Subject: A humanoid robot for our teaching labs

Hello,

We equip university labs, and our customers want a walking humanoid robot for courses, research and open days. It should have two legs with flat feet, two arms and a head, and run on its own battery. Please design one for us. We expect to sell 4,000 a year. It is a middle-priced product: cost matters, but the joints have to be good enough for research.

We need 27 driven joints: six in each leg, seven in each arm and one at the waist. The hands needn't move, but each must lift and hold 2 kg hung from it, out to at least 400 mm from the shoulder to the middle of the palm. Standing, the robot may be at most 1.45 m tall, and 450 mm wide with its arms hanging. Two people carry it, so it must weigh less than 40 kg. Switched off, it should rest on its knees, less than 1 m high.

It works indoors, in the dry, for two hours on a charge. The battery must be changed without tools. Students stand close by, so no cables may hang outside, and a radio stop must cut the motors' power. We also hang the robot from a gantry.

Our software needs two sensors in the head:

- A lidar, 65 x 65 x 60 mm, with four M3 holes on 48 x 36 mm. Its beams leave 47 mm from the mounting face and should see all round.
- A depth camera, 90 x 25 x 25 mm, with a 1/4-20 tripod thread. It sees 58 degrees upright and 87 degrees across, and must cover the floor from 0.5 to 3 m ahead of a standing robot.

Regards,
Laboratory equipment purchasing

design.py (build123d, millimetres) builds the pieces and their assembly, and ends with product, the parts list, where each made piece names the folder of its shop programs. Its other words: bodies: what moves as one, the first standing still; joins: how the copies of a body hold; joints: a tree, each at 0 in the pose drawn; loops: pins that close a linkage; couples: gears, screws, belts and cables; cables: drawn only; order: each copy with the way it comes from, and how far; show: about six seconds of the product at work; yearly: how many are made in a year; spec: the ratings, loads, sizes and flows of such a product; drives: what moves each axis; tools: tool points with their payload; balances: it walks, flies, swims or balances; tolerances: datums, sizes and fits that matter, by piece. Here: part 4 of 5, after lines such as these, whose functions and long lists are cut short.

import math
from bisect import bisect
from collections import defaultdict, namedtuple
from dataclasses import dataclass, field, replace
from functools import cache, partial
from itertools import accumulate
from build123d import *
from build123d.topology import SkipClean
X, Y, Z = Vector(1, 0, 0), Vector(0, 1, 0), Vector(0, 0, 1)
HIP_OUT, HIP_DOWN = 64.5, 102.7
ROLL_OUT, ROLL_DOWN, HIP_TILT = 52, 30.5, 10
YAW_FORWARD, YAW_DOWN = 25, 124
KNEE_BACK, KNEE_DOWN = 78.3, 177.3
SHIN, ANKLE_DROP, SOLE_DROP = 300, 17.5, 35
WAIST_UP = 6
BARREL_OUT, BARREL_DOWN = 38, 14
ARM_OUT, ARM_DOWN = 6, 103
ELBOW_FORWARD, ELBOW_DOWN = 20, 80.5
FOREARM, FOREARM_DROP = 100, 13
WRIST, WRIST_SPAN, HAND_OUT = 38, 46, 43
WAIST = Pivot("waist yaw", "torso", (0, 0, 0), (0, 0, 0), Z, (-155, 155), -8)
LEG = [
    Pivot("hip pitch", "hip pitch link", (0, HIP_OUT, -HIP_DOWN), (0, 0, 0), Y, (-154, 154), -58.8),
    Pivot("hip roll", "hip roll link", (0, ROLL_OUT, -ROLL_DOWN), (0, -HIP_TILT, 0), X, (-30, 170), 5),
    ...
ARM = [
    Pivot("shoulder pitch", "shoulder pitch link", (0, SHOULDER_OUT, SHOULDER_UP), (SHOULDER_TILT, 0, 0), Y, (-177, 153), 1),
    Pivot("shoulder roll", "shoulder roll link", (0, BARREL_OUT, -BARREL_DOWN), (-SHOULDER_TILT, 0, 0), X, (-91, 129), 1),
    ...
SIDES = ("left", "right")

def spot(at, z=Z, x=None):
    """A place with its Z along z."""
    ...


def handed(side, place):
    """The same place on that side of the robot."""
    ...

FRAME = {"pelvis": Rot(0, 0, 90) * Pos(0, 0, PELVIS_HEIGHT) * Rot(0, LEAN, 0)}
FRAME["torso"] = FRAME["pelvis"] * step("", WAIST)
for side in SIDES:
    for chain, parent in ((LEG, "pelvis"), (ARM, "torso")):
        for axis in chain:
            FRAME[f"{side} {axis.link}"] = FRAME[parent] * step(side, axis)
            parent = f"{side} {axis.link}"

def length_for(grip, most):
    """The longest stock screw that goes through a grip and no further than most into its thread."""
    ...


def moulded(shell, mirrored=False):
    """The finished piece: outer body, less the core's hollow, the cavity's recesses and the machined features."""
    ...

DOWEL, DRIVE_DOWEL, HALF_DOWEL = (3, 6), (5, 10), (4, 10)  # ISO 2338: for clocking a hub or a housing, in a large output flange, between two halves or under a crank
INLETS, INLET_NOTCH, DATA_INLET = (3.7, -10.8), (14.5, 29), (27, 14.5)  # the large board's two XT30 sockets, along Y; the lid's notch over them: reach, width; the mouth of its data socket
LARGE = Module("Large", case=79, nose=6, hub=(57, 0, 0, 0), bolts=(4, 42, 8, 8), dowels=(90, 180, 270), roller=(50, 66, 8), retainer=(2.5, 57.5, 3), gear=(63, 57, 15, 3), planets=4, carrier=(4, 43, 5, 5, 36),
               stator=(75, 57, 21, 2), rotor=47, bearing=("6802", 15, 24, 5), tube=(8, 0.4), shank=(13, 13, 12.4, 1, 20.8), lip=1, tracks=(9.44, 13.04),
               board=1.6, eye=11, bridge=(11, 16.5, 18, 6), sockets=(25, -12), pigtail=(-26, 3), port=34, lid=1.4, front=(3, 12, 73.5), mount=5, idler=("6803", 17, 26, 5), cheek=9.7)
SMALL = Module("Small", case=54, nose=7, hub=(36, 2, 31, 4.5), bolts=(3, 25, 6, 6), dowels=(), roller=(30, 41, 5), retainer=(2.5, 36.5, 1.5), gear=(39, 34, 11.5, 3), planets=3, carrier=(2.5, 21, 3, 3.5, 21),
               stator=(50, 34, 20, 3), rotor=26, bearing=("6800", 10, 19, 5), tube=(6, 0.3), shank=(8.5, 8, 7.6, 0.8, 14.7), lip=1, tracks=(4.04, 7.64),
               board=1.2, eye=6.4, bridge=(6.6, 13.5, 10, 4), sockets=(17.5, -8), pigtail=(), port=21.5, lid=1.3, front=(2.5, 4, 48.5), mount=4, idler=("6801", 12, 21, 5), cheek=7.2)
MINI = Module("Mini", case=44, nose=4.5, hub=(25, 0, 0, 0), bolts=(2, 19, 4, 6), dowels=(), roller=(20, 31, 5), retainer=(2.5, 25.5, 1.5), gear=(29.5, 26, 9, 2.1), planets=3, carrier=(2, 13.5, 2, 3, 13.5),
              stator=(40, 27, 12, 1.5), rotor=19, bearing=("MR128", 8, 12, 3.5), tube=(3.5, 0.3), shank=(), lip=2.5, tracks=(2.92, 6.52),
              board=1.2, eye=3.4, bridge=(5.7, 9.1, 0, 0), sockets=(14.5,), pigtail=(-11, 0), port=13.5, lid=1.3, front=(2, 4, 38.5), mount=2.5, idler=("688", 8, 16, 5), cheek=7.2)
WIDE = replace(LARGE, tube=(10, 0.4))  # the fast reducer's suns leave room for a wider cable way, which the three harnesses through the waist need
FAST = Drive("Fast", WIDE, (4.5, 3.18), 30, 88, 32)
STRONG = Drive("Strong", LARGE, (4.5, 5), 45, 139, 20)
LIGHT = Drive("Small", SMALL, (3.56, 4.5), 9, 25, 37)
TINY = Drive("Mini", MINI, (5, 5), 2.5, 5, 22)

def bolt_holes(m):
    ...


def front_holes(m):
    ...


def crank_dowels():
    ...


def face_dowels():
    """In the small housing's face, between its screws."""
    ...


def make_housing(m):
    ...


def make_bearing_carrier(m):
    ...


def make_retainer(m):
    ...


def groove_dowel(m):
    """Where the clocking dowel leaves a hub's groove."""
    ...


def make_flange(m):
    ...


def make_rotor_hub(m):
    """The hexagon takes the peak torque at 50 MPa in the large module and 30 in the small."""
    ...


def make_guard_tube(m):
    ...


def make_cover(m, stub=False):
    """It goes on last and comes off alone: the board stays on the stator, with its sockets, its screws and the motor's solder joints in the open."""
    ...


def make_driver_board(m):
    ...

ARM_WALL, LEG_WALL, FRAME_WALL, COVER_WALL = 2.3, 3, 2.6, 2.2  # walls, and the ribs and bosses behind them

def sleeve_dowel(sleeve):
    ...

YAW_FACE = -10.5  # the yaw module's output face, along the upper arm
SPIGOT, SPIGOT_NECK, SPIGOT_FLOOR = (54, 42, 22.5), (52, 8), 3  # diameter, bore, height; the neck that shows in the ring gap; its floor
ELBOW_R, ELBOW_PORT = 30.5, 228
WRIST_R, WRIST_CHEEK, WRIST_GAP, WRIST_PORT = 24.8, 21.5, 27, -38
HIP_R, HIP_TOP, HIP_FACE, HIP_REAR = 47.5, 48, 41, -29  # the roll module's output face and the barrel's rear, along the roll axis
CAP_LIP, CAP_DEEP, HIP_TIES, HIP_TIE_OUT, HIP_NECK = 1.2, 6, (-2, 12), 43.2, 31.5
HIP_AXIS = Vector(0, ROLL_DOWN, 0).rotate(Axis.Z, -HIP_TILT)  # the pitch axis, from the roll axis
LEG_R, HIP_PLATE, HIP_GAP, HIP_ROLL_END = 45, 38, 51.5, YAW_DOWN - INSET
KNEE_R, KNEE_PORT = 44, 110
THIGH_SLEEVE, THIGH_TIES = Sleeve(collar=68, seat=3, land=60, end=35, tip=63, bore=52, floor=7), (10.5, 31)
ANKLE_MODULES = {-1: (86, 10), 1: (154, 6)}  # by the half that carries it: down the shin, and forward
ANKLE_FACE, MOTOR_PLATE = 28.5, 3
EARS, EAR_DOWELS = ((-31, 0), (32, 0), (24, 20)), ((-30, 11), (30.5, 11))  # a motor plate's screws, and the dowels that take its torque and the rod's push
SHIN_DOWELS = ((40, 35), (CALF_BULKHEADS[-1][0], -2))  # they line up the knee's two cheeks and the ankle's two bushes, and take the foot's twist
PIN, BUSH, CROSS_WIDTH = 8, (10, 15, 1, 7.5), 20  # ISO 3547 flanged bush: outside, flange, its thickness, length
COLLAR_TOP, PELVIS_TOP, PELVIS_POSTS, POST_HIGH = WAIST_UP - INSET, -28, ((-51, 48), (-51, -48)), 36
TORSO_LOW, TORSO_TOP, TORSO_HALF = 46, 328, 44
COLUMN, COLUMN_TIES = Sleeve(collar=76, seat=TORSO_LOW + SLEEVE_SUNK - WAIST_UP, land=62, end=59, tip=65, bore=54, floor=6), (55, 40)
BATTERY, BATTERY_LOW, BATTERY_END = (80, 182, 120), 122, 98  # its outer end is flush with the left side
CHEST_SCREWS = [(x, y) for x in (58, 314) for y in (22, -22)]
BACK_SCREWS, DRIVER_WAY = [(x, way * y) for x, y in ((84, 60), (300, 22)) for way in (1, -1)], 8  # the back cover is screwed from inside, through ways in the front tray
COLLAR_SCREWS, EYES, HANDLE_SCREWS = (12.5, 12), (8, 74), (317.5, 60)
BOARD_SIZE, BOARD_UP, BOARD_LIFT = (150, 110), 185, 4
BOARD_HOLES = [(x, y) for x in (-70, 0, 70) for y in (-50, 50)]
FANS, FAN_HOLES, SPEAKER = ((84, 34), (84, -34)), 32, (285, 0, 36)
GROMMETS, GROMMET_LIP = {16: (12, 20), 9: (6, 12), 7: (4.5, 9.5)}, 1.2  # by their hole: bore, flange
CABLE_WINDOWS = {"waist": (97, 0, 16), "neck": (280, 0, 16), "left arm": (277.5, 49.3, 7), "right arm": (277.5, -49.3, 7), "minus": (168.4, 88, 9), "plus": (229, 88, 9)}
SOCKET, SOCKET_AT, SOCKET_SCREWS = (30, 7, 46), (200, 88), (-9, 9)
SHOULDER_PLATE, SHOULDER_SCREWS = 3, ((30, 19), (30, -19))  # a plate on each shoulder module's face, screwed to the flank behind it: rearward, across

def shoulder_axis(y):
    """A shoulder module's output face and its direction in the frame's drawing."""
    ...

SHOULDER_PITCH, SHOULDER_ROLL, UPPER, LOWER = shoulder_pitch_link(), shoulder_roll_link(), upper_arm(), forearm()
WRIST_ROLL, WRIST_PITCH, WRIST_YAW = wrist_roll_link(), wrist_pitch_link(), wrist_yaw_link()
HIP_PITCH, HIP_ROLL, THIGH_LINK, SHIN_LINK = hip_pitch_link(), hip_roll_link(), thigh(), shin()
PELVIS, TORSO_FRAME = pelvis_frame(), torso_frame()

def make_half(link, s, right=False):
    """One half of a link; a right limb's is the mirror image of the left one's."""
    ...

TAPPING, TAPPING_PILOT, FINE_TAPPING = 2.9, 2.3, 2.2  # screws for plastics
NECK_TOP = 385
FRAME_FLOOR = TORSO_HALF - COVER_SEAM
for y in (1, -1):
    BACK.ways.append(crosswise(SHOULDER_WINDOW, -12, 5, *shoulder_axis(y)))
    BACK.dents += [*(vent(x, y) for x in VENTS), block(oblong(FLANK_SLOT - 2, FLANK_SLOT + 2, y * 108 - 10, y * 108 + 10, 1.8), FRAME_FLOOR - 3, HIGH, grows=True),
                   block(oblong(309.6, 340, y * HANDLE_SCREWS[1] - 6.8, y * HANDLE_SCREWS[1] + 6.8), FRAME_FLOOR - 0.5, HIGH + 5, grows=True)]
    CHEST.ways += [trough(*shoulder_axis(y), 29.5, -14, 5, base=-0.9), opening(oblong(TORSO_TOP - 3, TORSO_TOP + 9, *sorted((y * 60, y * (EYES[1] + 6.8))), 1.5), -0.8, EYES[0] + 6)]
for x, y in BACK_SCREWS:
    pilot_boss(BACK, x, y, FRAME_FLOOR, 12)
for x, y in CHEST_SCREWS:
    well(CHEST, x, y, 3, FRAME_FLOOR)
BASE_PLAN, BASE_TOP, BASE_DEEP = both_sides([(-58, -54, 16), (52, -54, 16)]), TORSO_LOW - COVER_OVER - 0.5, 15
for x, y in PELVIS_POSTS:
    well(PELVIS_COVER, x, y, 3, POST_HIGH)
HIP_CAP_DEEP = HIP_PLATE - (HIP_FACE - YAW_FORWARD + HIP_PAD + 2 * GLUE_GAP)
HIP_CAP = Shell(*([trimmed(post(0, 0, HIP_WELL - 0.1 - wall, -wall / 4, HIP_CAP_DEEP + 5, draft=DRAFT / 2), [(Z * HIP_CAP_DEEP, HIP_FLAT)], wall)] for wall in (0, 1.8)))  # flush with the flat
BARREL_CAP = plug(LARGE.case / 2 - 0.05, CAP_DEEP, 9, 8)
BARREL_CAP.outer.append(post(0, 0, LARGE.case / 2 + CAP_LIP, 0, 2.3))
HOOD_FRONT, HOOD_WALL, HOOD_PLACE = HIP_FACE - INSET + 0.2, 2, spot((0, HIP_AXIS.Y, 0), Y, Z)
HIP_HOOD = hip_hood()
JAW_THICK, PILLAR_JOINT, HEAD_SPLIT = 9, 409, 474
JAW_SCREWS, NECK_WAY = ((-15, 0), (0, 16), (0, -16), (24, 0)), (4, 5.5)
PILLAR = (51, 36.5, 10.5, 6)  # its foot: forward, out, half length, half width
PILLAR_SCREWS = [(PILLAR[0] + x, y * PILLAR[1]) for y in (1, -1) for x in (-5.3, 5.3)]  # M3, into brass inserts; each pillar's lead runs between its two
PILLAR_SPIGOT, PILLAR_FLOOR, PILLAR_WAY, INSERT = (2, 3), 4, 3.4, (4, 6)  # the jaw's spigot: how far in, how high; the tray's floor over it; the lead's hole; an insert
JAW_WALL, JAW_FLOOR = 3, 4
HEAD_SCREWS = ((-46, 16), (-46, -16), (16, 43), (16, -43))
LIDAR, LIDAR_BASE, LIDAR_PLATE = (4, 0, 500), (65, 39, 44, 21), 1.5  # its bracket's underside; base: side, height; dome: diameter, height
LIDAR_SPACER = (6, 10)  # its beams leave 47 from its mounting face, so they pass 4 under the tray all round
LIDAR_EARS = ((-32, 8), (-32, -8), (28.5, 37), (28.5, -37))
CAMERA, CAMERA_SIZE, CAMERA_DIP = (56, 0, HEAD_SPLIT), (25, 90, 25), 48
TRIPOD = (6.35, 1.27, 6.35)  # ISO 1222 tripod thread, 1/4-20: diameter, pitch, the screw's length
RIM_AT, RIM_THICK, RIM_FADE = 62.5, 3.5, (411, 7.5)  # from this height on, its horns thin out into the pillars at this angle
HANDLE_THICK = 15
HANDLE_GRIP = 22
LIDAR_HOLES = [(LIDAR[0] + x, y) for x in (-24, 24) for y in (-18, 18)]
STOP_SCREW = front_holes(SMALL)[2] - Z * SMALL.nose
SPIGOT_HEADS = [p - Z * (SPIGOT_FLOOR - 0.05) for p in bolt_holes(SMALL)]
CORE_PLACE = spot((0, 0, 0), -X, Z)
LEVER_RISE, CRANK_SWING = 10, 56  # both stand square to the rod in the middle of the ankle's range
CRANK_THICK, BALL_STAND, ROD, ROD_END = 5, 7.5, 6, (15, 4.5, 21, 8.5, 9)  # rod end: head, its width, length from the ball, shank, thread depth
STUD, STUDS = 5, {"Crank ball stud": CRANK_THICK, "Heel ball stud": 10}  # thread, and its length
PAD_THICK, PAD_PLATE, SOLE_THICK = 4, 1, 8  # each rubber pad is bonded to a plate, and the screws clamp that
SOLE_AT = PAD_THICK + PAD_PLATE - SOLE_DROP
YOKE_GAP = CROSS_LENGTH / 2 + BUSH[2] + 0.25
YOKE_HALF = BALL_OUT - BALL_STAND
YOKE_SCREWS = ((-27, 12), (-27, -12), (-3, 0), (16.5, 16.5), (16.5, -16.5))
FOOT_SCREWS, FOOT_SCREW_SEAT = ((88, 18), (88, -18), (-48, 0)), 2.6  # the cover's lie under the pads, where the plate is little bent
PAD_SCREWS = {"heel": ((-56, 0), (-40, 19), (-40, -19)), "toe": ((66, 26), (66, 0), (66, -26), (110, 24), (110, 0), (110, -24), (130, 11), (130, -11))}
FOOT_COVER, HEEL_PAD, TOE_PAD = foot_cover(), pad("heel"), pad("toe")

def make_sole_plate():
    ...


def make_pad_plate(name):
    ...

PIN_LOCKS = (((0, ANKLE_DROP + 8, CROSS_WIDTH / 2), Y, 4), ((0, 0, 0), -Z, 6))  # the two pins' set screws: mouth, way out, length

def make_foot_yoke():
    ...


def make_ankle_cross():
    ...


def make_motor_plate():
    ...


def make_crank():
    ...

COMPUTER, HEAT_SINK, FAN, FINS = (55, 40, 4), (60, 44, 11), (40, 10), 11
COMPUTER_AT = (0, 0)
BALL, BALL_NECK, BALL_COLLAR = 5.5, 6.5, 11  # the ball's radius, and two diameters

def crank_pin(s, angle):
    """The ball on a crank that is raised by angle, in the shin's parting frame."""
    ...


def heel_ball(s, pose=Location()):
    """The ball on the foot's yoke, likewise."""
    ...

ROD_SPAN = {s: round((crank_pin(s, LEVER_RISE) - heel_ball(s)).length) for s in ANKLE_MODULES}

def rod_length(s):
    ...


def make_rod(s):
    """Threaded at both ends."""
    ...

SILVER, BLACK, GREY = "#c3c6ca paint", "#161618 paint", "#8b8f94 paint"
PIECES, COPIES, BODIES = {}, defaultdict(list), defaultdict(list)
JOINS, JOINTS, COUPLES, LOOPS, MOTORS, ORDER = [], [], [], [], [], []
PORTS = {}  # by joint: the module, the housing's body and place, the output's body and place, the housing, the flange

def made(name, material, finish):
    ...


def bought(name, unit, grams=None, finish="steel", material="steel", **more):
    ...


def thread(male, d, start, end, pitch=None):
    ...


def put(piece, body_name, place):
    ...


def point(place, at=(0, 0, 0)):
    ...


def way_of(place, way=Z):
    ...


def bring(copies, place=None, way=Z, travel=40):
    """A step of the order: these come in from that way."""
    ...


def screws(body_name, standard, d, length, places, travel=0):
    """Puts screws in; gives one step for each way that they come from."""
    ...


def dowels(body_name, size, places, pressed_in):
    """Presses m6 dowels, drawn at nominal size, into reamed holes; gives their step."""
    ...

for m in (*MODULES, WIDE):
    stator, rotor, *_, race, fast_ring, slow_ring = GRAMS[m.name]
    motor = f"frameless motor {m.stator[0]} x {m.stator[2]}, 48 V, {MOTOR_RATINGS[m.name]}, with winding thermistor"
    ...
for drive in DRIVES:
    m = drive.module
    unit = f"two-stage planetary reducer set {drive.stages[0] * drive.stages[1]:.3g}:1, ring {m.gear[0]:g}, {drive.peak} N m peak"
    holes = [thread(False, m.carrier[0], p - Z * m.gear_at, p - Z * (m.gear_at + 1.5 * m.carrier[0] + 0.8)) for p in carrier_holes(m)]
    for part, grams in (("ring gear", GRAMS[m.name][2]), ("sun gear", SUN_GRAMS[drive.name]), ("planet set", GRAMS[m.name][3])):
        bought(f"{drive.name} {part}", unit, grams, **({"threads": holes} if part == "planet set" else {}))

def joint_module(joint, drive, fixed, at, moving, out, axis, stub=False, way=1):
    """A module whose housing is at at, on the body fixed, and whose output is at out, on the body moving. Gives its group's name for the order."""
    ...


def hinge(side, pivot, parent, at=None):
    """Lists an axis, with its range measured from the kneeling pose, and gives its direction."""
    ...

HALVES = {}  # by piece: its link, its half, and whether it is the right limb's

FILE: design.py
class Fitted:
    """A link on the robot: its two halves, and places in its parting's frame."""

    def __init__(self, link, body_name, side="", finish=SILVER):
        self.link, self.body, self.side = link, body_name, side
        self.halves = {}
        for s, title in zip((1, -1), link.titles):
            name = f"{link.name} {title} {side}".strip()
            made(name, "aluminium A380", finish)
            HALVES[name] = (link, s, side == "right")
            self.halves[s] = put(name, body_name, self.at(Rot(0 if s > 0 else 180, 0, 0)))

    def at(self, place=Location()):
        return FRAME[self.body] * handed(self.side, self.link.place * place)

    def come(self, copies, s, travel=60):
        """They come from the side of half s."""
        return bring(copies, self.at(), Z * s, travel)

    def half(self, s, travel=60):
        return self.come(self.halves[s], s, travel)

    def fasten(self, *jobs, travel=0):
        kinds = defaultdict(list)
        for screw in (screw for job in jobs for screw in self.link.screws[job]):
            kinds[screw[:3]].append(self.at(screw.place))
        return [one for kind, places in kinds.items() for one in screws(self.body, *kind, places, travel)]

    def lying(self, face, out, port=Z):
        """A module in the parting."""
        return self.at(spot(face, out, port))

    def across(self, m, x=0, y=0, turn=0):
        """A module across the parting, with its output toward half 1."""
        return self.at(spot((x, y, m.face), Z, X.rotate(Axis.Z, turn)))

    def clamp(self, hub, out, mouth):
        """The halves close round a hub; gives the step of its clocking dowel, which stands out of it at mouth."""
        return dowels(self.body, DOWEL, [out * spot(mouth - X * (DOWEL[1] - 2), X)], hub)

    def sleeve(self, piece, sleeve, out):
        """The steps of a sleeve that is bolted to an output flange for the halves to clamp."""
        copy, d = put(piece, self.body, out), LARGE.bolts[0]
        bolts = screws(self.body, "ISO4762", d, length_for(sleeve.floor, LARGE.bolts[2] - 0.5), [out * Pos(p + Z * sleeve.floor) for p in bolt_holes(LARGE)], sleeve.end + 5)
        return [bring(copy, out, Z, 30), *bolts, self.clamp(copy, out, sleeve_dowel(sleeve))]

    def idler(self, joint):
        """The bearing in the cheek of half -1, which slides on the cover's stub; gives its step."""
        m, fixed, *_ = PORTS[joint]
        seat = self.at(Pos(0, 0, -m.fork - m.idler[3]))
        inner, outer = put(f"{m.name} idler bearing inner", fixed, seat), put(f"{m.name} idler bearing outer", self.body, seat)
        JOINS.append([outer, self.halves[-1], "glue"])
        return self.come([inner, outer], -1, 10)

    def drum(self, module):
        """Screws a module into half 1 aside; gives that group."""
        ORDER.append({"group": f"{self.body} drum", "steps": [bring(self.halves[1]), self.come(module, -1, 80), *self.fasten("drum")]})
        return f"@{self.body} drum"


def flange_of(joint):
    return PORTS[joint][-1]


BODIES["pelvis"] = []
MAIN = []  # the steps on the robot itself
pelvis, torso = Fitted(PELVIS, "pelvis", finish=BLACK), Fitted(TORSO_FRAME, "torso", finish=GREY)
column_at = torso.at(spot((WAIST_UP, 0, 0), X, Y))
waist_module = joint_module("waist yaw", FAST, "pelvis", pelvis.at(spot((WAIST_UP, 0, 0), X, Z)), "torso", column_at, hinge("", WAIST, "pelvis"))
LINKS = {"pelvis": pelvis, "torso": torso}

made("Hip cap", "PC-ABS", SILVER)
for name in ("Barrel cap", "Hip hood left", "Hip hood right"):
    made(name, "PC-ABS", "#161618 plastic")
made("Motor plate", "aluminium 6061-T6", "#1c1c1e anodised")
made("Thigh sleeve", "aluminium 6061-T6", "#1c1c1e anodised")
made("Crank", "steel C45", "blackened steel")
made("Ankle cross", "steel C45", "blackened steel")
made("Foot yoke", "aluminium 6061-T6", "#1c1c1e anodised")
made("Sole plate", "aluminium 6061-T6", "#6f7274 anodised")
made("Foot cover", "PC-ABS", "#161618 plastic")
for name in ("Heel pad", "Toe pad"):
    made(name, "rubber NR", "#8c8a86 rubber")
    made(f"{name} plate", "stainless steel 304", "stainless steel")
RODS = {-1: "Long ankle rod", 1: "Short ankle rod"}
for s, name in RODS.items():
    made(name, "stainless steel 304", BLACK)
    PIECES[name]["threads"] = [thread(True, ROD, (0, 0, 0), Z * (ROD_END[4] + 1)), thread(True, ROD, Z * rod_length(s), Z * (rod_length(s) - ROD_END[4] - 1))]
BALL_JOINT = f"ball-stud rod end, {2 * BALL:g} mm hardened ball, M{ROD} shank, M{STUD} stud"
bought("Rod end", BALL_JOINT, 7, "blackened steel", threads=[thread(False, ROD, X * ROD_END[2], X * (ROD_END[2] - ROD_END[4] - 1))])
for name, length in STUDS.items():
    bought(name, BALL_JOINT, 7, "blackened steel", threads=[thread(True, STUD, -Z * BALL_STAND, -Z * (BALL_STAND + length))])
bought("Ankle bush", "flanged PTFE-lined steel bush 8 x 10 x 7.5", 2)
PINS = {"Pitch pin": 32, "Roll pin": 36}
for name, length in PINS.items():
    bought(name, f"ISO2338 {PIN}x{length}")


def crank_angle(s):
    """Where a crank stands for the ankle's pose."""
    ball, low, high = heel_ball(s, Rot(0, LEG[4].angle, 0)), -60, 60
    for _ in range(40):
        middle = (low + high) / 2
        low, high = (middle, high) if (crank_pin(s, middle) - ball).length < ROD_SPAN[s] else (low, middle)
    return low


def fit_foot(side):
    """Yoke, cross, sole and cover, as one group."""
    foot, cross, at = f"{side} foot", f"{side} ankle cross", FRAME[f"{side} foot"]
    cross_at = at * spot((0, CROSS_WIDTH / 2, 0), -Y, X)
    yoke, block_ = put("Foot yoke", foot, at * spot((0, YOKE_HALF, 0), -Y, X)), put("Ankle cross", cross, cross_at)
    lock = lambda mouth, out, length: screws(cross, "ISO4026", 4, length, [cross_at * spot(mouth, out)])
    bushes = [put("Ankle bush", foot, at * spot((-x * YOKE_GAP, 0, 0), X * x)) for x in (1, -1)]
    pins = [put("Pitch pin", cross, at * spot((0, -PINS["Pitch pin"] / 2, ANKLE_DROP), Y)), put("Roll pin", cross, at * spot((-PINS["Roll pin"] / 2, 0, 0), X))]
    sole_at = at * Pos(0, 0, SOLE_AT)
    sole, cover = put("Sole plate", foot, sole_at), put("Foot cover", foot, sole_at)
    pads = []
    for name in ("Heel pad", "Toe pad"):
        backing, rubber = put(f"{name} plate", foot, sole_at * Rot(180, 0, 0)), put(name, foot, sole_at * Rot(180, 0, 0) * Pos(0, 0, PAD_PLATE))
        JOINS.append([rubber, backing, "glue"])
        ORDER.append({"group": f"{side} {name.lower()}", "steps": [bring(backing), bring(rubber, at, -Z, 10)]})
        pads.append(bring(f"@{side} {name.lower()}", at, -Z, 20))
    JOINS.extend([b, yoke, "press"] for b in bushes)
    ORDER.append({"group": foot, "steps": [
        bring(yoke), *({"put": [b], "path": [[9 * v for v in way_of(at, X * x)], [40 * v for v in way_of(at)]]} for b, x in zip(bushes, (1, -1))), bring(block_, at, Z, 40), bring(pins[1], at, X, 45), *lock(*PIN_LOCKS[1]), bring(sole, at, -Z, 20),
        *screws(foot, "ISO10642", 4, 16, [sole_at * spot((x, y, 0.1), -Z) for x, y in YOKE_SCREWS]), bring(cover, at, Z, 80),
        *screws(foot, "TAPPING", TAPPING, 13, [sole_at * spot((x, y, FOOT_SCREW_SEAT), -Z) for x, y in FOOT_SCREWS]), *pads,
        *screws(foot, "ISO7380", 3, 8, [sole_at * spot((x, y, -PAD_PLATE), -Z) for places in PAD_SCREWS.values() for x, y in places]), bring(pins[0], at, Y, 40), *lock(*PIN_LOCKS[0])]})
    return f"@{foot}"


def fit_ankle_drive(side, shin_, s):
    """One half of the shin with its module, crank and rod, as one group. Near the middle of its range the two cranks give the ankle 50 N m in pitch or 47 in roll."""
    joint, rod_body, angle = f"{side} {'upper' if s < 0 else 'lower'} ankle crank", f"{side} {'long' if s < 0 else 'short'} rod", crank_angle(s)
    (x, y), pin, ball, out = ANKLE_MODULES[s], crank_pin(s, angle), heel_ball(s, Rot(0, LEG[4].angle, 0)), Z * s
    at, crank_at = shin_.at(spot((x, y, s * ANKLE_FACE), out, -Y)), shin_.at(spot((x, y, s * ANKLE_FACE), out, (-Y).rotate(Axis.Z, -angle)))
    axis = way_of(FRAME[shin_.body], Y)
    JOINTS.append({"name": joint, "type": "hinge", "on": shin_.body, "moves": joint, "at": point(at), "axis": axis, "range": [-CRANK_SWING - angle, CRANK_SWING - angle]})
    module = joint_module(joint, LIGHT, shin_.body, at, joint, crank_at, axis)
    plate_at = shin_.at(spot((x, y, s * (ANKLE_FACE - SMALL.nose)), out, X))
    holder, crank, (housing, flange) = put("Motor plate", shin_.body, plate_at), put("Crank", joint, crank_at), PORTS[joint][-2:]
    along = (ball - pin).normalized()
    flat = (out - along * along.dot(out)).normalized()
    ends = [put("Rod end", rod_body, shin_.at(spot(p, flat, along * k))) for p, k in ((pin, 1), (ball, -1))]
    studs = [put(name, body_name, shin_.at(spot(p, out, X))) for name, p, body_name in zip(STUDS, (pin, ball), (joint, f"{side} foot"))]
    rod_at = shin_.at(spot(pin + along * (ROD_END[2] - ROD_END[4]), along))
    rod = put(RODS[s], rod_body, rod_at)
    JOINTS.append({"name": rod_body, "type": "ball", "on": joint, "moves": rod_body, "at": point(shin_.at(Pos(pin))), "axis": way_of(at), "range": {"tilt": [-12, 12], "lean": [-12, 12], "turn": [-60, 60]}})
    LOOPS.append({"between": [rod_body, f"{side} foot"], "type": "ball", "at": point(shin_.at(Pos(ball))), "axis": way_of(at)})
    bush = put("Ankle bush", shin_.body, shin_.at(spot((SHIN, 0, s * (CROSS_WIDTH / 2 + BUSH[2] + 0.1)), -out)))
    JOINS.append([bush, shin_.halves[s], "press"])
    ORDER.extend([
        {"group": rod_body, "steps": [bring(rod), bring([ends[0], studs[0]], rod_at, -Z, 12), bring([ends[1], studs[1]], rod_at, Z, 12)]},
        {"group": f"{joint} drive", "steps": [bring(module), dowels(shin_.body, DOWEL, [at * Pos(p - Z * (SMALL.nose + DOWEL[1] / 2)) for p in face_dowels()], housing),
                                              dowels(joint, HALF_DOWEL, [crank_at * Pos(p - Z * (HALF_DOWEL[1] / 2)) for p in crank_dowels()], flange),
                                              bring(holder, at, Z, 20), *screws(shin_.body, "ISO10642", SMALL.front[0], 8, [plate_at * Pos(p + Z * (MOTOR_PLATE - 0.05)) for p in front_holes(SMALL)]),
                                              bring(crank, at, Z, 20), *screws(joint, "ISO10642", 3, 10, [crank_at * Pos(p + Z * (CRANK_THICK - 0.05)) for p in bolt_holes(SMALL)]), bring(f"@{rod_body}", at, Z, 12)]},
        {"group": f"{joint} half", "steps": [bring(shin_.halves[s]), shin_.come(bush, -s, 15),
                                             dowels(shin_.body, HALF_DOWEL, [shin_.at(spot((x + dx, y + dy, s * (ANKLE_FACE - SMALL.nose + HALF_DOWEL[1])), -out)) for dx, dy in EAR_DOWELS], shin_.halves[s]),
                                             shin_.come(f"@{joint} drive", -s, 90), *shin_.fasten(f"plate {s}")]}])
    return f"@{joint} half"


def fit_leg(side):
    """Gives the hip pitch module, which the pelvis holds, and the leg's steps. From the hip roll link down it is built aside."""
    names = ["pelvis", *(f"{side} {p.link}" for p in LEG)]
    axes = [hinge(side, pivot, parent) for pivot, parent in zip(LEG, names)]
    pitch, roll, thigh_, shin_ = Fitted(HIP_PITCH, names[1], side, BLACK), Fitted(HIP_ROLL, names[2]), Fitted(THIGH_LINK, names[3], side), Fitted(SHIN_LINK, names[4], side)
    LINKS.update({f.body: f for f in (pitch, roll, thigh_, shin_)})
    y, m, floor = (1 if side == "right" else -1), LARGE, HIP_FACE - YAW_FORWARD
    yaw_out = thigh_.at(spot((0, 0, 0), X, Y))
    modules = [joint_module(f"{side} hip pitch", FAST, "pelvis", pelvis.lying((-HIP_DOWN, y * HIP_OUT, 0), Y * y, X), pitch.body, pitch.at(spot(HIP_AXIS + Z * ROLL_OUT, -Z, Y)), axes[0]),
               joint_module(f"{side} hip roll", STRONG, pitch.body, pitch.lying((HIP_FACE, 0, 0), X, Z.rotate(Axis.X, -60)), roll.body, roll.at(Pos(0, 0, floor)), axes[1]),
               joint_module(f"{side} hip yaw", FAST, roll.body, roll.lying((YAW_DOWN, 0, 0), X), thigh_.body, yaw_out, axes[2]),
               joint_module(f"{side} knee", STRONG, thigh_.body, thigh_.across(m, KNEE_DOWN, -KNEE_BACK, KNEE_PORT), shin_.body, shin_.across(m), axes[3], stub=True)]
    cap, plug_ = put("Hip cap", roll.body, roll.at(Pos(0, 0, HIP_PLATE - HIP_CAP_DEEP))), put("Barrel cap", pitch.body, pitch.at(spot((HIP_REAR + CAP_DEEP, 0, 0), -X)))
    hood = put(f"Hip hood {side}", pitch.body, pitch.at(HOOD_PLACE))
    JOINS.extend([[cap, roll.halves[1], "glue"], [hood, pitch.halves[1], "glue"]])  # on peelable adhesive, over the screws
    inner, outer, foot, drum = fit_ankle_drive(side, shin_, 1), fit_ankle_drive(side, shin_, -1), fit_foot(side), thigh_.drum(modules[3])
    ORDER.append({"group": f"{side} leg", "steps": [
        bring(roll.halves[1]), roll.come(modules[2], -1), roll.half(-1), *roll.fasten("ties", "mount 1", "mount -1"),
        *thigh_.sleeve("Thigh sleeve", THIGH_SLEEVE, yaw_out), thigh_.come(drum, 1, 90), thigh_.half(-1), *thigh_.fasten("ties"),
        shin_.idler(f"{side} knee"), shin_.come(inner, 1, 90), *shin_.fasten("output"), shin_.come(foot, -1),
        dowels(shin_.body, HALF_DOWEL, [shin_.at(spot((*p, HALF_DOWEL[1] / 2), -Z)) for p in SHIN_DOWELS], shin_.halves[1]), shin_.come(outer, -1, 90), *shin_.fasten("ties")]})
    from_the_side = [[7 * v for v in way_of(roll.at())], [130 * v for v in way_of(pitch.at(), -Z)]]  # and then back onto the roll flange's dowels
    return modules[0], [
        pitch.come(pitch.halves[1], -1), *pitch.fasten("output"), pitch.come(modules[1], -1, 90), pitch.come(plug_, -1, 90), pitch.half(-1), *pitch.fasten("ties", "front 1", "front -1"), bring(hood, pitch.at(HOOD_PLACE), Z, 30),
        {"put": [f"@{side} leg"], "path": from_the_side}, *roll.fasten("output"), roll.come(cap, 1, 15)]


made("Hand core", "aluminium 6061-T6", "aluminium")
made("Arm spigot", "aluminium 6061-T6", "#1c1c1e anodised")
made("Shoulder plate", "aluminium 6061-T6", "#1c1c1e anodised")


def fit_arm(side):
    """Gives the shoulder pitch module, which the torso holds, and the arm's steps."""
    names = ["torso", *(f"{side} {p.link}" for p in ARM)]
    axes = [hinge(side, pivot, parent) for pivot, parent in zip(ARM, names)]
    pitch, roll, upper, lower = (Fitted(link, name, side) for link, name in zip((SHOULDER_PITCH, SHOULDER_ROLL, UPPER, LOWER), names[1:]))
    fork_, cross, last = (Fitted(link, name) for link, name in zip((WRIST_ROLL, WRIST_PITCH, WRIST_YAW), names[5:]))
    LINKS.update({f.body: f for f in (pitch, roll, upper, lower, fork_, cross, last)})
    m, yaw_out, roll_out = SMALL, roll.at(spot((ARM_DOWN + YAW_FACE, ARM_OUT, 0), -X, -Y)), fork_.at(spot((WRIST, 0, 0), -X, Y))
    modules = [joint_module(f"{side} shoulder pitch", LIGHT, "torso", torso.at(spot(*shoulder_axis(1 if side == "right" else -1), -Z)), pitch.body, pitch.at(spot((0, BARREL_DOWN, BARREL_OUT), -Z, X)), axes[0]),
               joint_module(f"{side} shoulder roll", LIGHT, pitch.body, pitch.lying((m.face, 0, 0), X), roll.body, roll.across(m), axes[1], stub=True),
               joint_module(f"{side} shoulder yaw", LIGHT, upper.body, upper.lying((YAW_FACE, 0, 0), -X, -Z), roll.body, yaw_out, axes[2], way=-1),
               joint_module(f"{side} elbow", LIGHT, upper.body, upper.across(m, ELBOW_DOWN, ELBOW_FORWARD, ELBOW_PORT), lower.body, lower.across(m), axes[3], stub=True),
               joint_module(f"{side} wrist roll", LIGHT, lower.body, lower.lying((FOREARM, -FOREARM_DROP, 0), X), fork_.body, roll_out, axes[4]),
               joint_module(f"{side} wrist pitch", TINY, cross.body, cross.across(MINI, turn=WRIST_PORT), fork_.body, fork_.across(MINI), axes[5], stub=True, way=-1),
               joint_module(f"{side} wrist yaw", TINY, cross.body, cross.lying((WRIST_SPAN, MINI.face, 0), Y, -X), last.body, last.across(MINI), axes[6], stub=True)]
    made(name := f"Hand {side}", "rubber EPDM", "#161618 rubber")
    hand_at = FRAME[last.body] * handed(side, spot((HAND_OUT, 0, 0), Y, X))
    hand, core = put(name, last.body, hand_at), put("Hand core", last.body, hand_at * CORE_PLACE)
    JOINS.extend([[hand, core, "overmould"], *([half, core, "clamp"] for half in last.halves.values())])
    elbow, spigot_at = upper.drum(modules[3]), yaw_out * Rot(180, 0, 0)
    ORDER.extend([
        {"group": f"{side} hand", "steps": [bring(core), {"put": [hand], "in_place": "poured"}]},  # the rubber is compression-moulded round the core
        {"group": f"{side} wrist", "steps": [bring(cross.drum(modules[5])), cross.come(modules[6], -1), cross.half(-1), *cross.fasten("front 1", "front -1", "mount 1", "mount -1"),
                                             last.idler(f"{side} wrist yaw"), last.half(1), *last.fasten("output"), last.come(f"@{side} hand", -1), last.half(-1), *last.fasten("ties")]},
        {"group": f"{side} arm", "steps": [
            bring(elbow), upper.come(modules[2], -1), upper.half(-1), *upper.fasten("ties", "mount 1", "mount -1"),
            *screws(upper.body, "ISO4762", m.front[0], 5, [PORTS[f"{side} shoulder yaw"][2] * Pos(STOP_SCREW)]),
            bring(put("Arm spigot", roll.body, spigot_at), yaw_out), *screws(roll.body, "ISO10642", m.bolts[0], 8, [spigot_at * spot(head, -Z) for head in SPIGOT_HEADS], SPIGOT[2] + 8),
            lower.idler(f"{side} elbow"), lower.half(1), *lower.fasten("output"), lower.come(modules[4], -1), lower.half(-1), *lower.fasten("ties", "mount 1", "mount -1"),
            fork_.clamp(flange_of(f"{side} wrist roll"), roll_out, groove_dowel(m)), fork_.half(1), fork_.come(f"@{side} wrist", -1), *fork_.fasten("output"), fork_.idler(f"{side} wrist pitch"), fork_.half(-1), *fork_.fasten("ties")]}])
    plate_at = PORTS[f"{side} shoulder pitch"][2] * Pos(0, 0, -m.nose)
    sunk = lambda d, length, places: screws("torso", "ISO10642", d, length, [plate_at * Pos(Vector(p) + Z * (SHOULDER_PLATE - 0.05)) for p in places])
    return modules[0], [
        bring(put("Shoulder plate", "torso", plate_at), plate_at, Z, 15), *sunk(m.front[0], 8, front_holes(m)), *sunk(3, 10, SHOULDER_SCREWS),
        pitch.come(pitch.halves[1], -1), *pitch.fasten("output"), pitch.come(modules[1], -1), pitch.half(-1), *pitch.fasten("ties", "front 1", "front -1"),
        roll.idler(f"{side} shoulder roll"), roll.half(-1), roll.come(f"@{side} arm", 1), roll.half(1, 40), *roll.fasten("output", "ties", "spigot")]


LEGS, ARMS = [fit_leg(side) for side in SIDES], [fit_arm(side) for side in SIDES]

# Pelvis and legs
made("Pelvis cover", "PC-ABS", SILVER)
MAIN.append(bring(pelvis.halves[1]))
for job, group in zip(("waist", *SIDES), (waist_module, LEGS[0][0], LEGS[1][0])):  # each is screwed to the front half before the next goes in, and stays on it when the rear half is off
    MAIN += [pelvis.come(group, -1, 100), *pelvis.fasten(f"{job} 1")]
MAIN += [pelvis.half(-1, 100), *pelvis.fasten("ties", "waist -1", "left -1", "right -1")]
for s in (1, -1):
    at = pelvis.at(Rot(0 if s > 0 else 180, 0, 0))
    MAIN += [bring(put("Pelvis cover", "pelvis", at), at, Z, 70), *screws("pelvis", "ISO4762", 3, 8, [at * Pos(x, y, POST_HIGH + COVER_WALL) for x, y in PELVIS_POSTS])]
MAIN += [*LEGS[0][1], *LEGS[1][1]]
PIECES["Countersunk screw M3x8"]["finish"] = "blackened steel"

# Waist, torso and arms
made("Waist column", "aluminium 6061-T6", "#161618 anodised")
made("Handle", "aluminium 6061-T6", "#161618 paint")
made("Main board", "FR4", "black plastic")
for name in ("Back cover", "Chest cover"):
    made(name, "PC-ABS", SILVER)
made("Torso base", "PC-ABS", "#161618 plastic")
bought("Battery", "lithium battery pack 13S 46.8 V 9 Ah with protection board, thermistor, power button and catches", 2700, "#5d6064 plastic", "PC-ABS")
bought("Battery socket", "blade socket for the battery, 60 V 80 A, with data pins", 18, "black plastic", "PA6", threads=[thread(False, 3, (x, 0, 0), (x, 0, 6.5)) for x in SOCKET_SCREWS])
bought("Computer", "computer module, 8 cores, Wi-Fi 6 and Bluetooth, 5 V 10 W", 25, "#202020 plastic", "FR4")
bought("Heat sink", "aluminium heat sink 60 x 44 x 11 with thermal adhesive", 42, "aluminium", "aluminium")
bought("Fan", "fan 40 x 40 x 10, 12 V 1 W", 15, "black plastic", "PBT")
bought("Speaker", "speaker 36 mm, 4 ohm 5 W, with microphone array (four, PDM)", 30, "black plastic", "ABS")
bought("Lifting eye", "eye bolt M5 x 8", 10, "blackened steel", threads=[thread(True, 5, (0, 0, 0), (0, 0, -8))])
back_at, chest_at, board_at = torso.at(spot((0, 0, -TORSO_HALF), -Z, X)), torso.at(Pos(0, 0, TORSO_HALF)), torso.at(spot((BOARD_UP, 0, -TORSO_HALF - BOARD_LIFT), -Z, X))
upright = FRAME["torso"]
handle = put("Handle", "torso", upright * Pos(0, 0, HANDLE_SCREWS[0] - HANDLE_THICK / 2))
main_board, computer, heat_sink = put("Main board", "torso", board_at), put("Computer", "torso", board_at * Pos(*COMPUTER_AT, 1.6)), put("Heat sink", "torso", board_at * Pos(*COMPUTER_AT, 1.6 + COMPUTER[2]))
speaker, battery = put("Speaker", "torso", chest_at * Pos(*SPEAKER[:2], 0)), put("Battery", "torso", upright * Pos(0, BATTERY_END, BATTERY_LOW + BATTERY[2] / 2))
JOINS += [[computer, main_board, "solder"], [heat_sink, computer, "glue"], [speaker, torso.halves[1], "glue"], *([battery, half, "snap"] for half in torso.halves.values())]
socket_at = torso.at(Pos(*SOCKET_AT, FRAME_WALL - TORSO_HALF))
ORDER.append({"group": "torso rear", "steps": [bring(torso.halves[-1]), bring(put("Battery socket", "torso", socket_at), socket_at, Z, 60), *screws("torso", "ISO7380", 3, 8, [socket_at * spot((x, 0, -FRAME_WALL), -Z) for x in SOCKET_SCREWS])]})
for x, y, hole in CABLE_WINDOWS.values():
    bought(name := f"Grommet {hole}", f"rubber grommet for a {hole} hole, bore {GROMMETS[hole][0]:g}", round(hole ** 2 / 300, 1), "black rubber", "rubber EPDM")
    ORDER[-1]["steps"].append(bring(grommet := put(name, "torso", torso.at(Pos(x, y, -TORSO_HALF))), back_at, Z, 10))
    JOINS.append([grommet, torso.halves[-1], "snap"])

base = put("Torso base", "torso", upright * Pos(0, 0, BASE_TOP) * Rot(180, 0, 0))
JOINS.append([base, "Waist column-1", "glue"])
MAIN += [*torso.sleeve("Waist column", COLUMN, column_at), bring(base, upright, Z, 50), torso.half(1), torso.come([ARMS[0][0], ARMS[1][0]], -1), torso.come("@torso rear", -1), *torso.fasten("ties", "mount 1", "mount -1", travel=55),
         bring(main_board, board_at), *screws("torso", "ISO7380", 3, 8, [board_at * Pos(x, y, 1.6) for x, y in BOARD_HOLES]), bring(computer, board_at), bring(heat_sink, board_at),
         bring([put("Fan", "torso", back_at * Pos(x, y, 0)) for x, y in FANS], back_at),
         *screws("torso", "ISO7380", 3, 14, [back_at * Pos(x + k * FAN_HOLES / 2, -y - k * FAN_HOLES / 2, FAN[1]) for x, y in FANS for k in (1, -1)]), bring(speaker, chest_at)]
MAIN += [bring(put("Back cover", "torso", back_at * Pos(0, 0, -FRAME_FLOOR)), back_at, Z, 80), *screws("torso", "TAPPING", TAPPING, 13, [back_at * spot((x, y, -FRAME_WALL), -Z) for x, y in BACK_SCREWS], 105),
         bring(put("Chest cover", "torso", chest_at * Pos(0, 0, -FRAME_FLOOR)), chest_at, Z, 80), *screws("torso", "ISO4762", 3, 8, [chest_at * Pos(x, y, COVER_WALL) for x, y in CHEST_SCREWS], 40)]
MAIN += [bring(handle, back_at, Z, 40), *screws("torso", "ISO4762", 4, 30, [back_at * Pos(HANDLE_SCREWS[0], y * HANDLE_SCREWS[1], HANDLE_GRIP) for y in (1, -1)])]
MAIN.append(bring([put("Lifting eye", "torso", upright * Pos(EYES[0], y * EYES[1], TORSO_TOP - 0.5)) for y in (1, -1)], upright))

# Neck and head
for name, material in (("Neck", "PA6-GF30"), ("Jaw", "PA6-GF30"), ("Head tray", "PA6-GF30"), ("Crown", "PC-ABS"), ("Face rim", "PC-ABS")):
    made(name, material, "#161618 plastic")
made("Sensor bracket", "aluminium 5052-H32", "aluminium")
bought("Lidar", "360 degree lidar 65 x 65 x 60, 12 V 6.5 W", 265, "#101418 plastic", "aluminium", threads=[thread(False, 3, (x - LIDAR[0], y, 0), (x - LIDAR[0], y, -5)) for x, y in LIDAR_HOLES])
bought("Depth camera", "depth camera 90 x 25 x 25, USB 5 V 3.5 W", 75, "#9a9da1 paint", "aluminium", threads=[thread(False, TRIPOD[0], Z * (CAMERA_SIZE[2] / 2), Z * (CAMERA_SIZE[2] / 2 - TRIPOD[2]), TRIPOD[1])])
bought("Lidar spacer", "round spacer {} x {} for M3".format(*LIDAR_SPACER), 0.8, "aluminium", "aluminium")
bought("Insert M3", f"INSERT M3x{INSERT[1]}")
bought("Camera screw", "button screw 1/4-20 x 1/4", 3, threads=[thread(True, TRIPOD[0], (0, 0, 0), -Z * TRIPOD[2], TRIPOD[1])])
bought("Microphone", "wireless stick microphone with self-adhesive clip", 8, "#161618 plastic", "ABS")
raised = lambda z: upright * Pos(0, 0, z)
tray_at, lidar_plate_at, rim_at = raised(HEAD_SPLIT) * Rot(180, 0, 0), raised(LIDAR[2]), upright * spot((RIM_AT, 0, 0), X, Z)
neck_, jaw_, tray, crown_ = put("Neck", "torso", raised(TORSO_TOP)), put("Jaw", "torso", raised(NECK_TOP)), put("Head tray", "torso", tray_at), put("Crown", "torso", raised(HEAD_SPLIT))
camera_at = upright * Pos(*CAMERA) * Rot(0, CAMERA_DIP, 0)
lidar, camera, rim = put("Lidar", "torso", upright * Pos(*LIDAR) * Pos(0, 0, -LIDAR_SPACER[1])), put("Depth camera", "torso", camera_at), put("Face rim", "torso", rim_at)
microphone = put("Microphone", "torso", upright * Pos(RIM_AT + RIM_THICK, -36.5, 406))
inserts = [put("Insert M3", "torso", raised(PILLAR_JOINT + PILLAR_SPIGOT[1]) * Pos(x, y)) for x, y in PILLAR_SCREWS]
JOINS += [[rim, jaw_, "glue"], [microphone, rim, "glue"], *([insert, jaw_, "press"] for insert in inserts)]  # the inserts are pressed in hot
ORDER += [{"group": "jaw", "steps": [bring(jaw_), bring(inserts, upright, Z, 10)]},
          {"group": "sensors", "steps": [bring(lidar), bring([put("Lidar spacer", "torso", lidar_plate_at * Pos(x, y)) for x, y in LIDAR_HOLES], upright),
                                         bring(put("Sensor bracket", "torso", lidar_plate_at), upright), *screws("torso", "ISO7380", 3, 16, [lidar_plate_at * Pos(x, y, LIDAR_PLATE) for x, y in LIDAR_HOLES]),
                                         bring(camera, camera_at, X, 30), bring(put("Camera screw", "torso", camera_at * Pos(0, 0, CAMERA_SIZE[2] / 2 + LIDAR_PLATE)), camera_at, Z, 10)]},
          {"group": "crown", "steps": [bring(crown_), bring("@sensors", upright, -Z, 70), *screws("torso", "TAPPING", FINE_TAPPING, 6.5, [lidar_plate_at * spot((x, y, 0), -Z) for x, y in LIDAR_EARS], 50)]}]
MAIN += [bring(neck_, upright), *screws("torso", "ISO4762", 4, 10, [raised(TORSO_TOP + 3.5) * Pos(a * COLLAR_SCREWS[0], b * COLLAR_SCREWS[1]) for a in (1, -1) for b in (1, -1)]),
         bring("@jaw", upright), *screws("torso", "TAPPING", TAPPING, 13, [raised(NECK_TOP + JAW_FLOOR) * Pos(x, y) for x, y in JAW_SCREWS]), bring(tray, upright),
         *screws("torso", "ISO4762", 3, 10, [raised(PILLAR_JOINT + PILLAR_SPIGOT[1] + PILLAR_FLOOR) * Pos(x, y) for x, y in PILLAR_SCREWS], 65), bring("@crown", upright, Z, 70),
         *screws("torso", "TAPPING", TAPPING, 9.5, [tray_at * Pos(x, y, COVER_WALL) for x, y in HEAD_SCREWS], 36), bring(rim, rim_at), bring(microphone, rim_at),
         bring(battery, upright, Y, 200), *ARMS[0][1], *ARMS[1][1]]


# ---------------------------------------------------------------- cables
# A harness is thin-wall PTFE cores and a twisted data pair, in a braided sleeve against chafing. It lies round in a guard tube, where it twists, and flat elsewhere: there d is its thickness.
# Leg and waist: four AWG 18 of 1.5 and a pair of 0.8, 4 across when round; the three of them fill 36 % of the waist's bore of 9.2 with their cores, one fills 20 % of a bore of 7.2.
# Arm and ankle: six AWG 20 of 1.3 and a pair of 0.8, 39 % of 5.4. Wrist: two AWG 22 of 1.1 and a pair of 0.7, 40 % of 2.9.
# Each is threaded before its plug goes on. Sleeves, plugs, and the tie that holds each harness beside its socket aren't drawn
ROUND_HARNESS, LEG_HARNESS, ARM_HARNESS, WRIST_HARNESS, SENSOR_LEAD, THIN_LEAD, BATTERY_LEAD = 4, 2.6, 2.2, 1.4, 1.6, 1.2, 3.6
SPEAKER_LEAD = 2.4  # two AWG 26, and five AWG 30 for the microphones
BEND = 3.1  # radius, in thicknesses
MAIN_SOCKETS = {"left leg": (-62, 21.5), "waist": (-62, 4.5), "right leg": (-62, -12.5), "left fan": (-73, 41.2), "right fan": (-73, -41.2), "left arm": (73, 34), "right arm": (73, -34),
                "left leg data": (-73, 33.5), "waist data": (-73, -26), "right leg data": (-73, -33.5),
                "lidar": (73, 14), "speaker": (73, 0), "camera": (73, -14), "battery": (-13, -53), "battery data": (59, -53)}  # mouths, on the main board
PLUG_HIGH, TWIN = 4, (-0.65, 0.65)  # the two wires of a fan lie side by side
BEHIND = -TORSO_HALF - BOARD_LIFT - PLUG_HIGH
CABLES = []


def cable(d, *legs):
    """A cable along straight runs between corners (body, point), with a bend at each corner."""
    corners, r = [corner for leg in legs for corner in leg], BEND * d
    ways = [(b[1] - a[1]).normalized() for a, b in zip(corners, corners[1:])]
    through = [(*corners[0], ways[0])]
    for (body_name, p), before, after in zip(corners[1:], ways, ways[1:]):
        half = math.radians(before.get_angle(after)) / 2
        if half < 0.01:
            through.append((body_name, p, after))
            continue
        middle = p + (after - before).normalized() * (r / math.cos(half) - r)
        through += [(body_name, p - before * (r * math.tan(half)), before), *[(body_name, middle, (before + after).normalized())] * (half > 0.4), (body_name, p + after * (r * math.tan(half)), after)]
    through.append((*corners[-1], ways[-1]))
    CABLES.append({"d": d, "finish": "black rubber", "through": [[b, [round(v, 2) for v in p], [round(v, 4) for v in way]] for b, p, way in through]})


def on(body_name, place, *points):
    return [(body_name, Vector(point(place, p))) for p in points]


def within(body_name, *points):
    """Corners in a link's parting frame."""
    return [corner for p in points for corner in on(body_name, LINKS[body_name].at(Pos(*p)), (0, 0, 0))]


def at_module(joint, *points):
    _, fixed, at, *_ = PORTS[joint]
    return on(fixed, at, *points)


def level(joint):
    """Where cables lie behind a driver board."""
    return (1.7 if "roll" in joint or "waist" in joint else 2.6) - PORTS[joint][0].lid_at


def outlet(joint, aside=(0, 0)):
    """From a driver's soldered outlet, or from its onward socket (the knee's is the fused one), to its axis."""
    m = PORTS[joint][0]
    x, y = m.pigtail if m.pigtail and "knee" not in joint else (m.sockets[1], 0)
    return at_module(joint, (x, -y, level(joint)), (*aside, level(joint)))


def leaving(joint):
    """From there through the guard tube."""
    m, _, _, moving, out, *_ = PORTS[joint]
    return outlet(joint) + on(moving, out, (0, 0, -m.gear_at))


def entering(joint, corner=None):
    """Through the port to a driver's inlet, from a corner at that radius."""
    m = PORTS[joint][0]
    return at_module(joint, *[(corner, 0, level(joint))] * bool(corner), (m.sockets[0], -sum(INLETS) / 2 * (m.name == LARGE.name), level(joint)))


def plugged(name, aside=0):
    return on("torso", board_at, Vector(*MAIN_SOCKETS[name], PLUG_HIGH) + Y * aside)


def down_the_waist(name, way, end):
    """A round harness from the main board to the depth end in the waist module. The three lie in a triangle."""
    y, z, _ = (Y * (WIDE.tube[0] / 2 - WIDE.tube[1] - ROUND_HARNESS / 2 - 0.15)).rotate(Axis.Z, -120 * way)
    x = CABLE_WINDOWS["waist"][0] + z
    return plugged(name) + within("torso", (x, y, BEHIND), (x, y, z), (WAIST_UP - 5, y, z)) + within("pelvis", (WAIST_UP - 40, y, z), (WAIST_UP - end, y, z))


waist_run = down_the_waist("waist", 0, LARGE.clip_at)
cable(ROUND_HARNESS, waist_run)
cable(LEG_HARNESS, waist_run[-1:], outlet("waist yaw", (2.45, 0))[::-1])  # its cores fan out to their pads
for side, y in zip(SIDES, (-1, 1)):
    joint = lambda name: f"{side} {name}"
    over = lambda m: m.face + 1.8  # the height of a cheek's channel
    cable(ROUND_HARNESS, down_the_waist(joint("leg"), y, LARGE.length + 3), entering(joint("hip pitch"), 32))
    cable(LEG_HARNESS, leaving(joint("hip pitch")), within(joint("hip pitch link"), (HIP_AXIS.X, HIP_AXIS.Y, 39.5), (-17.8, 37, 39.5)), entering(joint("hip roll"), 42))
    cable(LEG_HARNESS, leaving(joint("hip roll")), within(joint("hip roll link"), (0, 0, 18.2), (41, 0, 18.2), (48, 0, 37.5)), entering(joint("hip yaw"), 37.5))
    cable(LEG_HARNESS, leaving(joint("hip yaw")), within(joint("thigh"), (44, 0, 0), (154, -24, -19)), entering(joint("knee"), 41))
    cable(ARM_HARNESS, leaving(joint("knee")), within(joint("shin"), (0, 0, over(LARGE)), (44, 0, over(LARGE)), (82, -15.5, 38)), entering(joint("upper ankle crank"), 25.5))
    cable(ARM_HARNESS, outlet(joint("upper ankle crank")), within(joint("shin"), (*ANKLE_MODULES[-1], 38), (112, -22, 33)), entering(joint("lower ankle crank"), 35))  # out through the cover's centre
    cable(ARM_HARNESS, plugged(joint("arm")), entering(joint("shoulder pitch"), -BEHIND))
    cable(ARM_HARNESS, leaving(joint("shoulder pitch")), within(joint("shoulder pitch link"), (0, BARREL_DOWN, 28.6)), entering(joint("shoulder roll"), 29.6))
    cable(ARM_HARNESS, leaving(joint("shoulder roll")), within(joint("shoulder roll link"), (0, 0, over(SMALL)), (28, 0, over(SMALL)), (52, ARM_OUT, 26), (80, ARM_OUT, 0)), leaving(joint("shoulder yaw"))[::-1])
    cable(ARM_HARNESS, entering(joint("shoulder yaw"), 25.2)[::-1], entering(joint("elbow"), 30))
    cable(ARM_HARNESS, leaving(joint("elbow")), within(joint("forearm"), (0, 0, over(SMALL)), (26, 0, over(SMALL) - 0.3), (37, -11, 29.8)), entering(joint("wrist roll"), 28.6))
    cable(WRIST_HARNESS, leaving(joint("wrist roll")), within(joint("wrist roll link"), (31, 0, 0), (29, 0, over(MINI)), (0, 0, over(MINI))), leaving(joint("wrist pitch"))[::-1])
    cable(WRIST_HARNESS, entering(joint("wrist pitch"))[::-1], within(joint("wrist pitch link"), (20, -14.8, -15.2), (20.5, -15.3, -2)), entering(joint("wrist yaw")))
    for aside in TWIN:
        cable(THIN_LEAD, plugged(joint("fan"), aside), within("torso", (FANS[0][0] + FAN[0] / 2, y * FANS[0][1] - aside, BEHIND)))
for name, y, end in (("lidar", 1, ((38, 40, 458), (28, 33.2, 470))), ("camera", -1, ((37, -41, 458), (36, -39, 492), (47, -35, 484)))):
    under_jaw = [(x, y * out, NECK_TOP + 2.2) for x, out in ((NECK_WAY[0], 2.5), (JAW_SCREWS[-1][0], 5.8), (PILLAR[0], 3), PILLAR[:2])]
    cable(SENSOR_LEAD, plugged(name), within("torso", (280, -3.5 * y, BEHIND), (282, -3 * y, 0)), on("torso", upright, (0, 3 * y, TORSO_TOP + 5), *under_jaw, (PILLAR[0], y * PILLAR[1], 436), *end))
cable(SPEAKER_LEAD, plugged("speaker"), within("torso", (278, 0, BEHIND), (SPEAKER[0], 0, TORSO_HALF)))
for pole, way in (("minus", -1), ("plus", 1)):
    (x, y, _), pin = CABLE_WINDOWS[pole], BOARD_UP + MAIN_SOCKETS["battery"][0] + 3.6 * way
    cable(BATTERY_LEAD, within("torso", (SOCKET_AT[0] + way * SOCKET[0] / 2, y, -24), (x, y, -24), (x, y, BEHIND), *[(pin, 76, BEHIND)] * (way > 0), (pin, -MAIN_SOCKETS["battery"][1], BEHIND)))
x, y, _ = Vector(CABLE_WINDOWS["plus"][:2]) + X * ((BATTERY_LEAD + THIN_LEAD) / 2)  # the data lead shares the plus lead's grommet
cable(THIN_LEAD, within("torso", (SOCKET_AT[0] + SOCKET[0] / 2, y, -18), (x, y, -18), (x, y, BEHIND)), plugged("battery data", -10), plugged("battery data"))


def placed(name, piece):
    return [place * piece for place in COPIES[name]]


if __name__ == "__main__":
    assembly = Compound(children=[
        *placed("Pelvis front half", make_half(PELVIS, 1)),  # Pelvis front half
        *placed("Pelvis rear half", make_half(PELVIS, -1)),  # Pelvis rear half
        *placed("Torso front half", make_half(TORSO_FRAME, 1)),  # Torso front half
        *placed("Torso rear half", make_half(TORSO_FRAME, -1)),  # Torso rear half
        *placed("Large housing", make_housing(LARGE)),  # Large housing
        *placed("Large bearing carrier", make_bearing_carrier(LARGE)),  # Large bearing carrier
        *placed("Large retainer", make_retainer(LARGE)),  # Large retainer
        *placed("Large rotor hub", make_rotor_hub(LARGE)),  # Large rotor hub
        *placed("Large flange", make_flange(LARGE)),  # Large flange
        *placed("Large guard tube", make_guard_tube(LARGE)),  # Large guard tube
        *placed("Fast flange", make_flange(WIDE)),  # Fast flange
        *placed("Fast guard tube", make_guard_tube(WIDE)),  # Fast guard tube
        *placed("Large cover", make_cover(WIDE)),  # Large cover
        *placed("Large driver board", make_driver_board(LARGE)),  # Large driver board
        *placed("Hip pitch bracket left", make_half(HIP_PITCH, 1)),  # Hip pitch bracket left
        *placed("Hip pitch cap left", make_half(HIP_PITCH, -1)),  # Hip pitch cap left
        *placed("Hip roll front half", make_half(HIP_ROLL, 1)),  # Hip roll front half
        *placed("Hip roll rear half", make_half(HIP_ROLL, -1)),  # Hip roll rear half
        *placed("Thigh inner half left", make_half(THIGH_LINK, 1)),  # Thigh inner half left
        *placed("Thigh outer half left", make_half(THIGH_LINK, -1)),  # Thigh outer half left
        *placed("Shin inner half left", make_half(SHIN_LINK, 1)),  # Shin inner half left
        *placed("Shin outer half left", make_half(SHIN_LINK, -1)),  # Shin outer half left
        *placed("Large idler cover", make_cover(LARGE, stub=True)),  # Large idler cover
        *placed("Hip cap", moulded(HIP_CAP)),  # Hip cap
        *placed("Barrel cap", moulded(BARREL_CAP)),  # Barrel cap
        *placed("Hip hood left", moulded(HIP_HOOD)),  # Hip hood left
        *placed("Hip hood right", moulded(HIP_HOOD, mirrored=True)),  # Hip hood right
        *placed("Small housing", make_housing(SMALL)),  # Small housing
        *placed("Small bearing carrier", make_bearing_carrier(SMALL)),  # Small bearing carrier
        *placed("Small retainer", make_retainer(SMALL)),  # Small retainer
        *placed("Small rotor hub", make_rotor_hub(SMALL)),  # Small rotor hub
        *placed("Small flange", make_flange(SMALL)),  # Small flange
        *placed("Small guard tube", make_guard_tube(SMALL)),  # Small guard tube
        *placed("Small cover", make_cover(SMALL)),  # Small cover
        *placed("Small driver board", make_driver_board(SMALL)),  # Small driver board
        *placed("Motor plate", make_motor_plate()),  # Motor plate
        *placed("Crank", make_crank()),  # Crank
        *placed("Short ankle rod", make_rod(1)),  # Short ankle rod
        *placed("Long ankle rod", make_rod(-1)),  # Long ankle rod
        *placed("Foot yoke", make_foot_yoke()),  # Foot yoke
        *placed("Ankle cross", make_ankle_cross()),  # Ankle cross
        *placed("Sole plate", make_sole_plate()),  # Sole plate
        *placed("Foot cover", moulded(FOOT_COVER)),  # Foot cover
        *placed("Heel pad", moulded(HEEL_PAD)),  # Heel pad
        *placed("Toe pad", moulded(TOE_PAD)),  # Toe pad
        *placed("Heel pad plate", make_pad_plate("heel")),  # Heel pad plate
        *placed("Toe pad plate", make_pad_plate("toe")),  # Toe pad plate
        *placed("Hip pitch bracket right", make_half(HIP_PITCH, 1, right=True)),  # Hip pitch bracket right
        *placed("Hip pitch cap right", make_half(HIP_PITCH, -1, right=True)),  # Hip pitch cap right
        *placed("Thigh inner half right", make_half(THIGH_LINK, 1, right=True)),  # Thigh inner half right
        *placed("Thigh outer half right", make_half(THIGH_LINK, -1, right=True)),  # Thigh outer half right
        *placed("Shin inner half right", make_half(SHIN_LINK, 1, right=True)),  # Shin inner half right
        *placed("Shin outer half right", make_half(SHIN_LINK, -1, right=True)),  # Shin outer half right
        *placed("Shoulder pitch bracket left", make_half(SHOULDER_PITCH, 1)),  # Shoulder pitch bracket left
        *placed("Shoulder pitch cap left", make_half(SHOULDER_PITCH, -1)),  # Shoulder pitch cap left
        *placed("Shoulder roll front half left", make_half(SHOULDER_ROLL, 1)),  # Shoulder roll front half left
        *placed("Shoulder roll rear half left", make_half(SHOULDER_ROLL, -1)),  # Shoulder roll rear half left
        *placed("Upper arm inner half left", make_half(UPPER, 1)),  # Upper arm inner half left
        *placed("Upper arm outer half left", make_half(UPPER, -1)),  # Upper arm outer half left
        *placed("Forearm inner half left", make_half(LOWER, 1)),  # Forearm inner half left
        *placed("Forearm outer half left", make_half(LOWER, -1)),  # Forearm outer half left
        *placed("Wrist roll inner half", make_half(WRIST_ROLL, 1)),  # Wrist roll inner half
        *placed("Wrist roll outer half", make_half(WRIST_ROLL, -1)),  # Wrist roll outer half
        *placed("Wrist pitch inner half", make_half(WRIST_PITCH, 1)),  # Wrist pitch inner half
        *placed("Wrist pitch outer half", make_half(WRIST_PITCH, -1)),  # Wrist pitch outer half
        *placed("Wrist yaw upper half", make_half(WRIST_YAW, 1)),  # Wrist yaw upper half
        *placed("Wrist yaw lower half", make_half(WRIST_YAW, -1)),  # Wrist yaw lower half
        *placed("Small idler cover", make_cover(SMALL, stub=True)),  # Small idler cover
        *placed("Mini housing", make_housing(MINI)),  # Mini housing
        *placed("Mini bearing carrier", make_bearing_carrier(MINI)),  # Mini bearing carrier
        *placed("Mini retainer", make_retainer(MINI)),  # Mini retainer
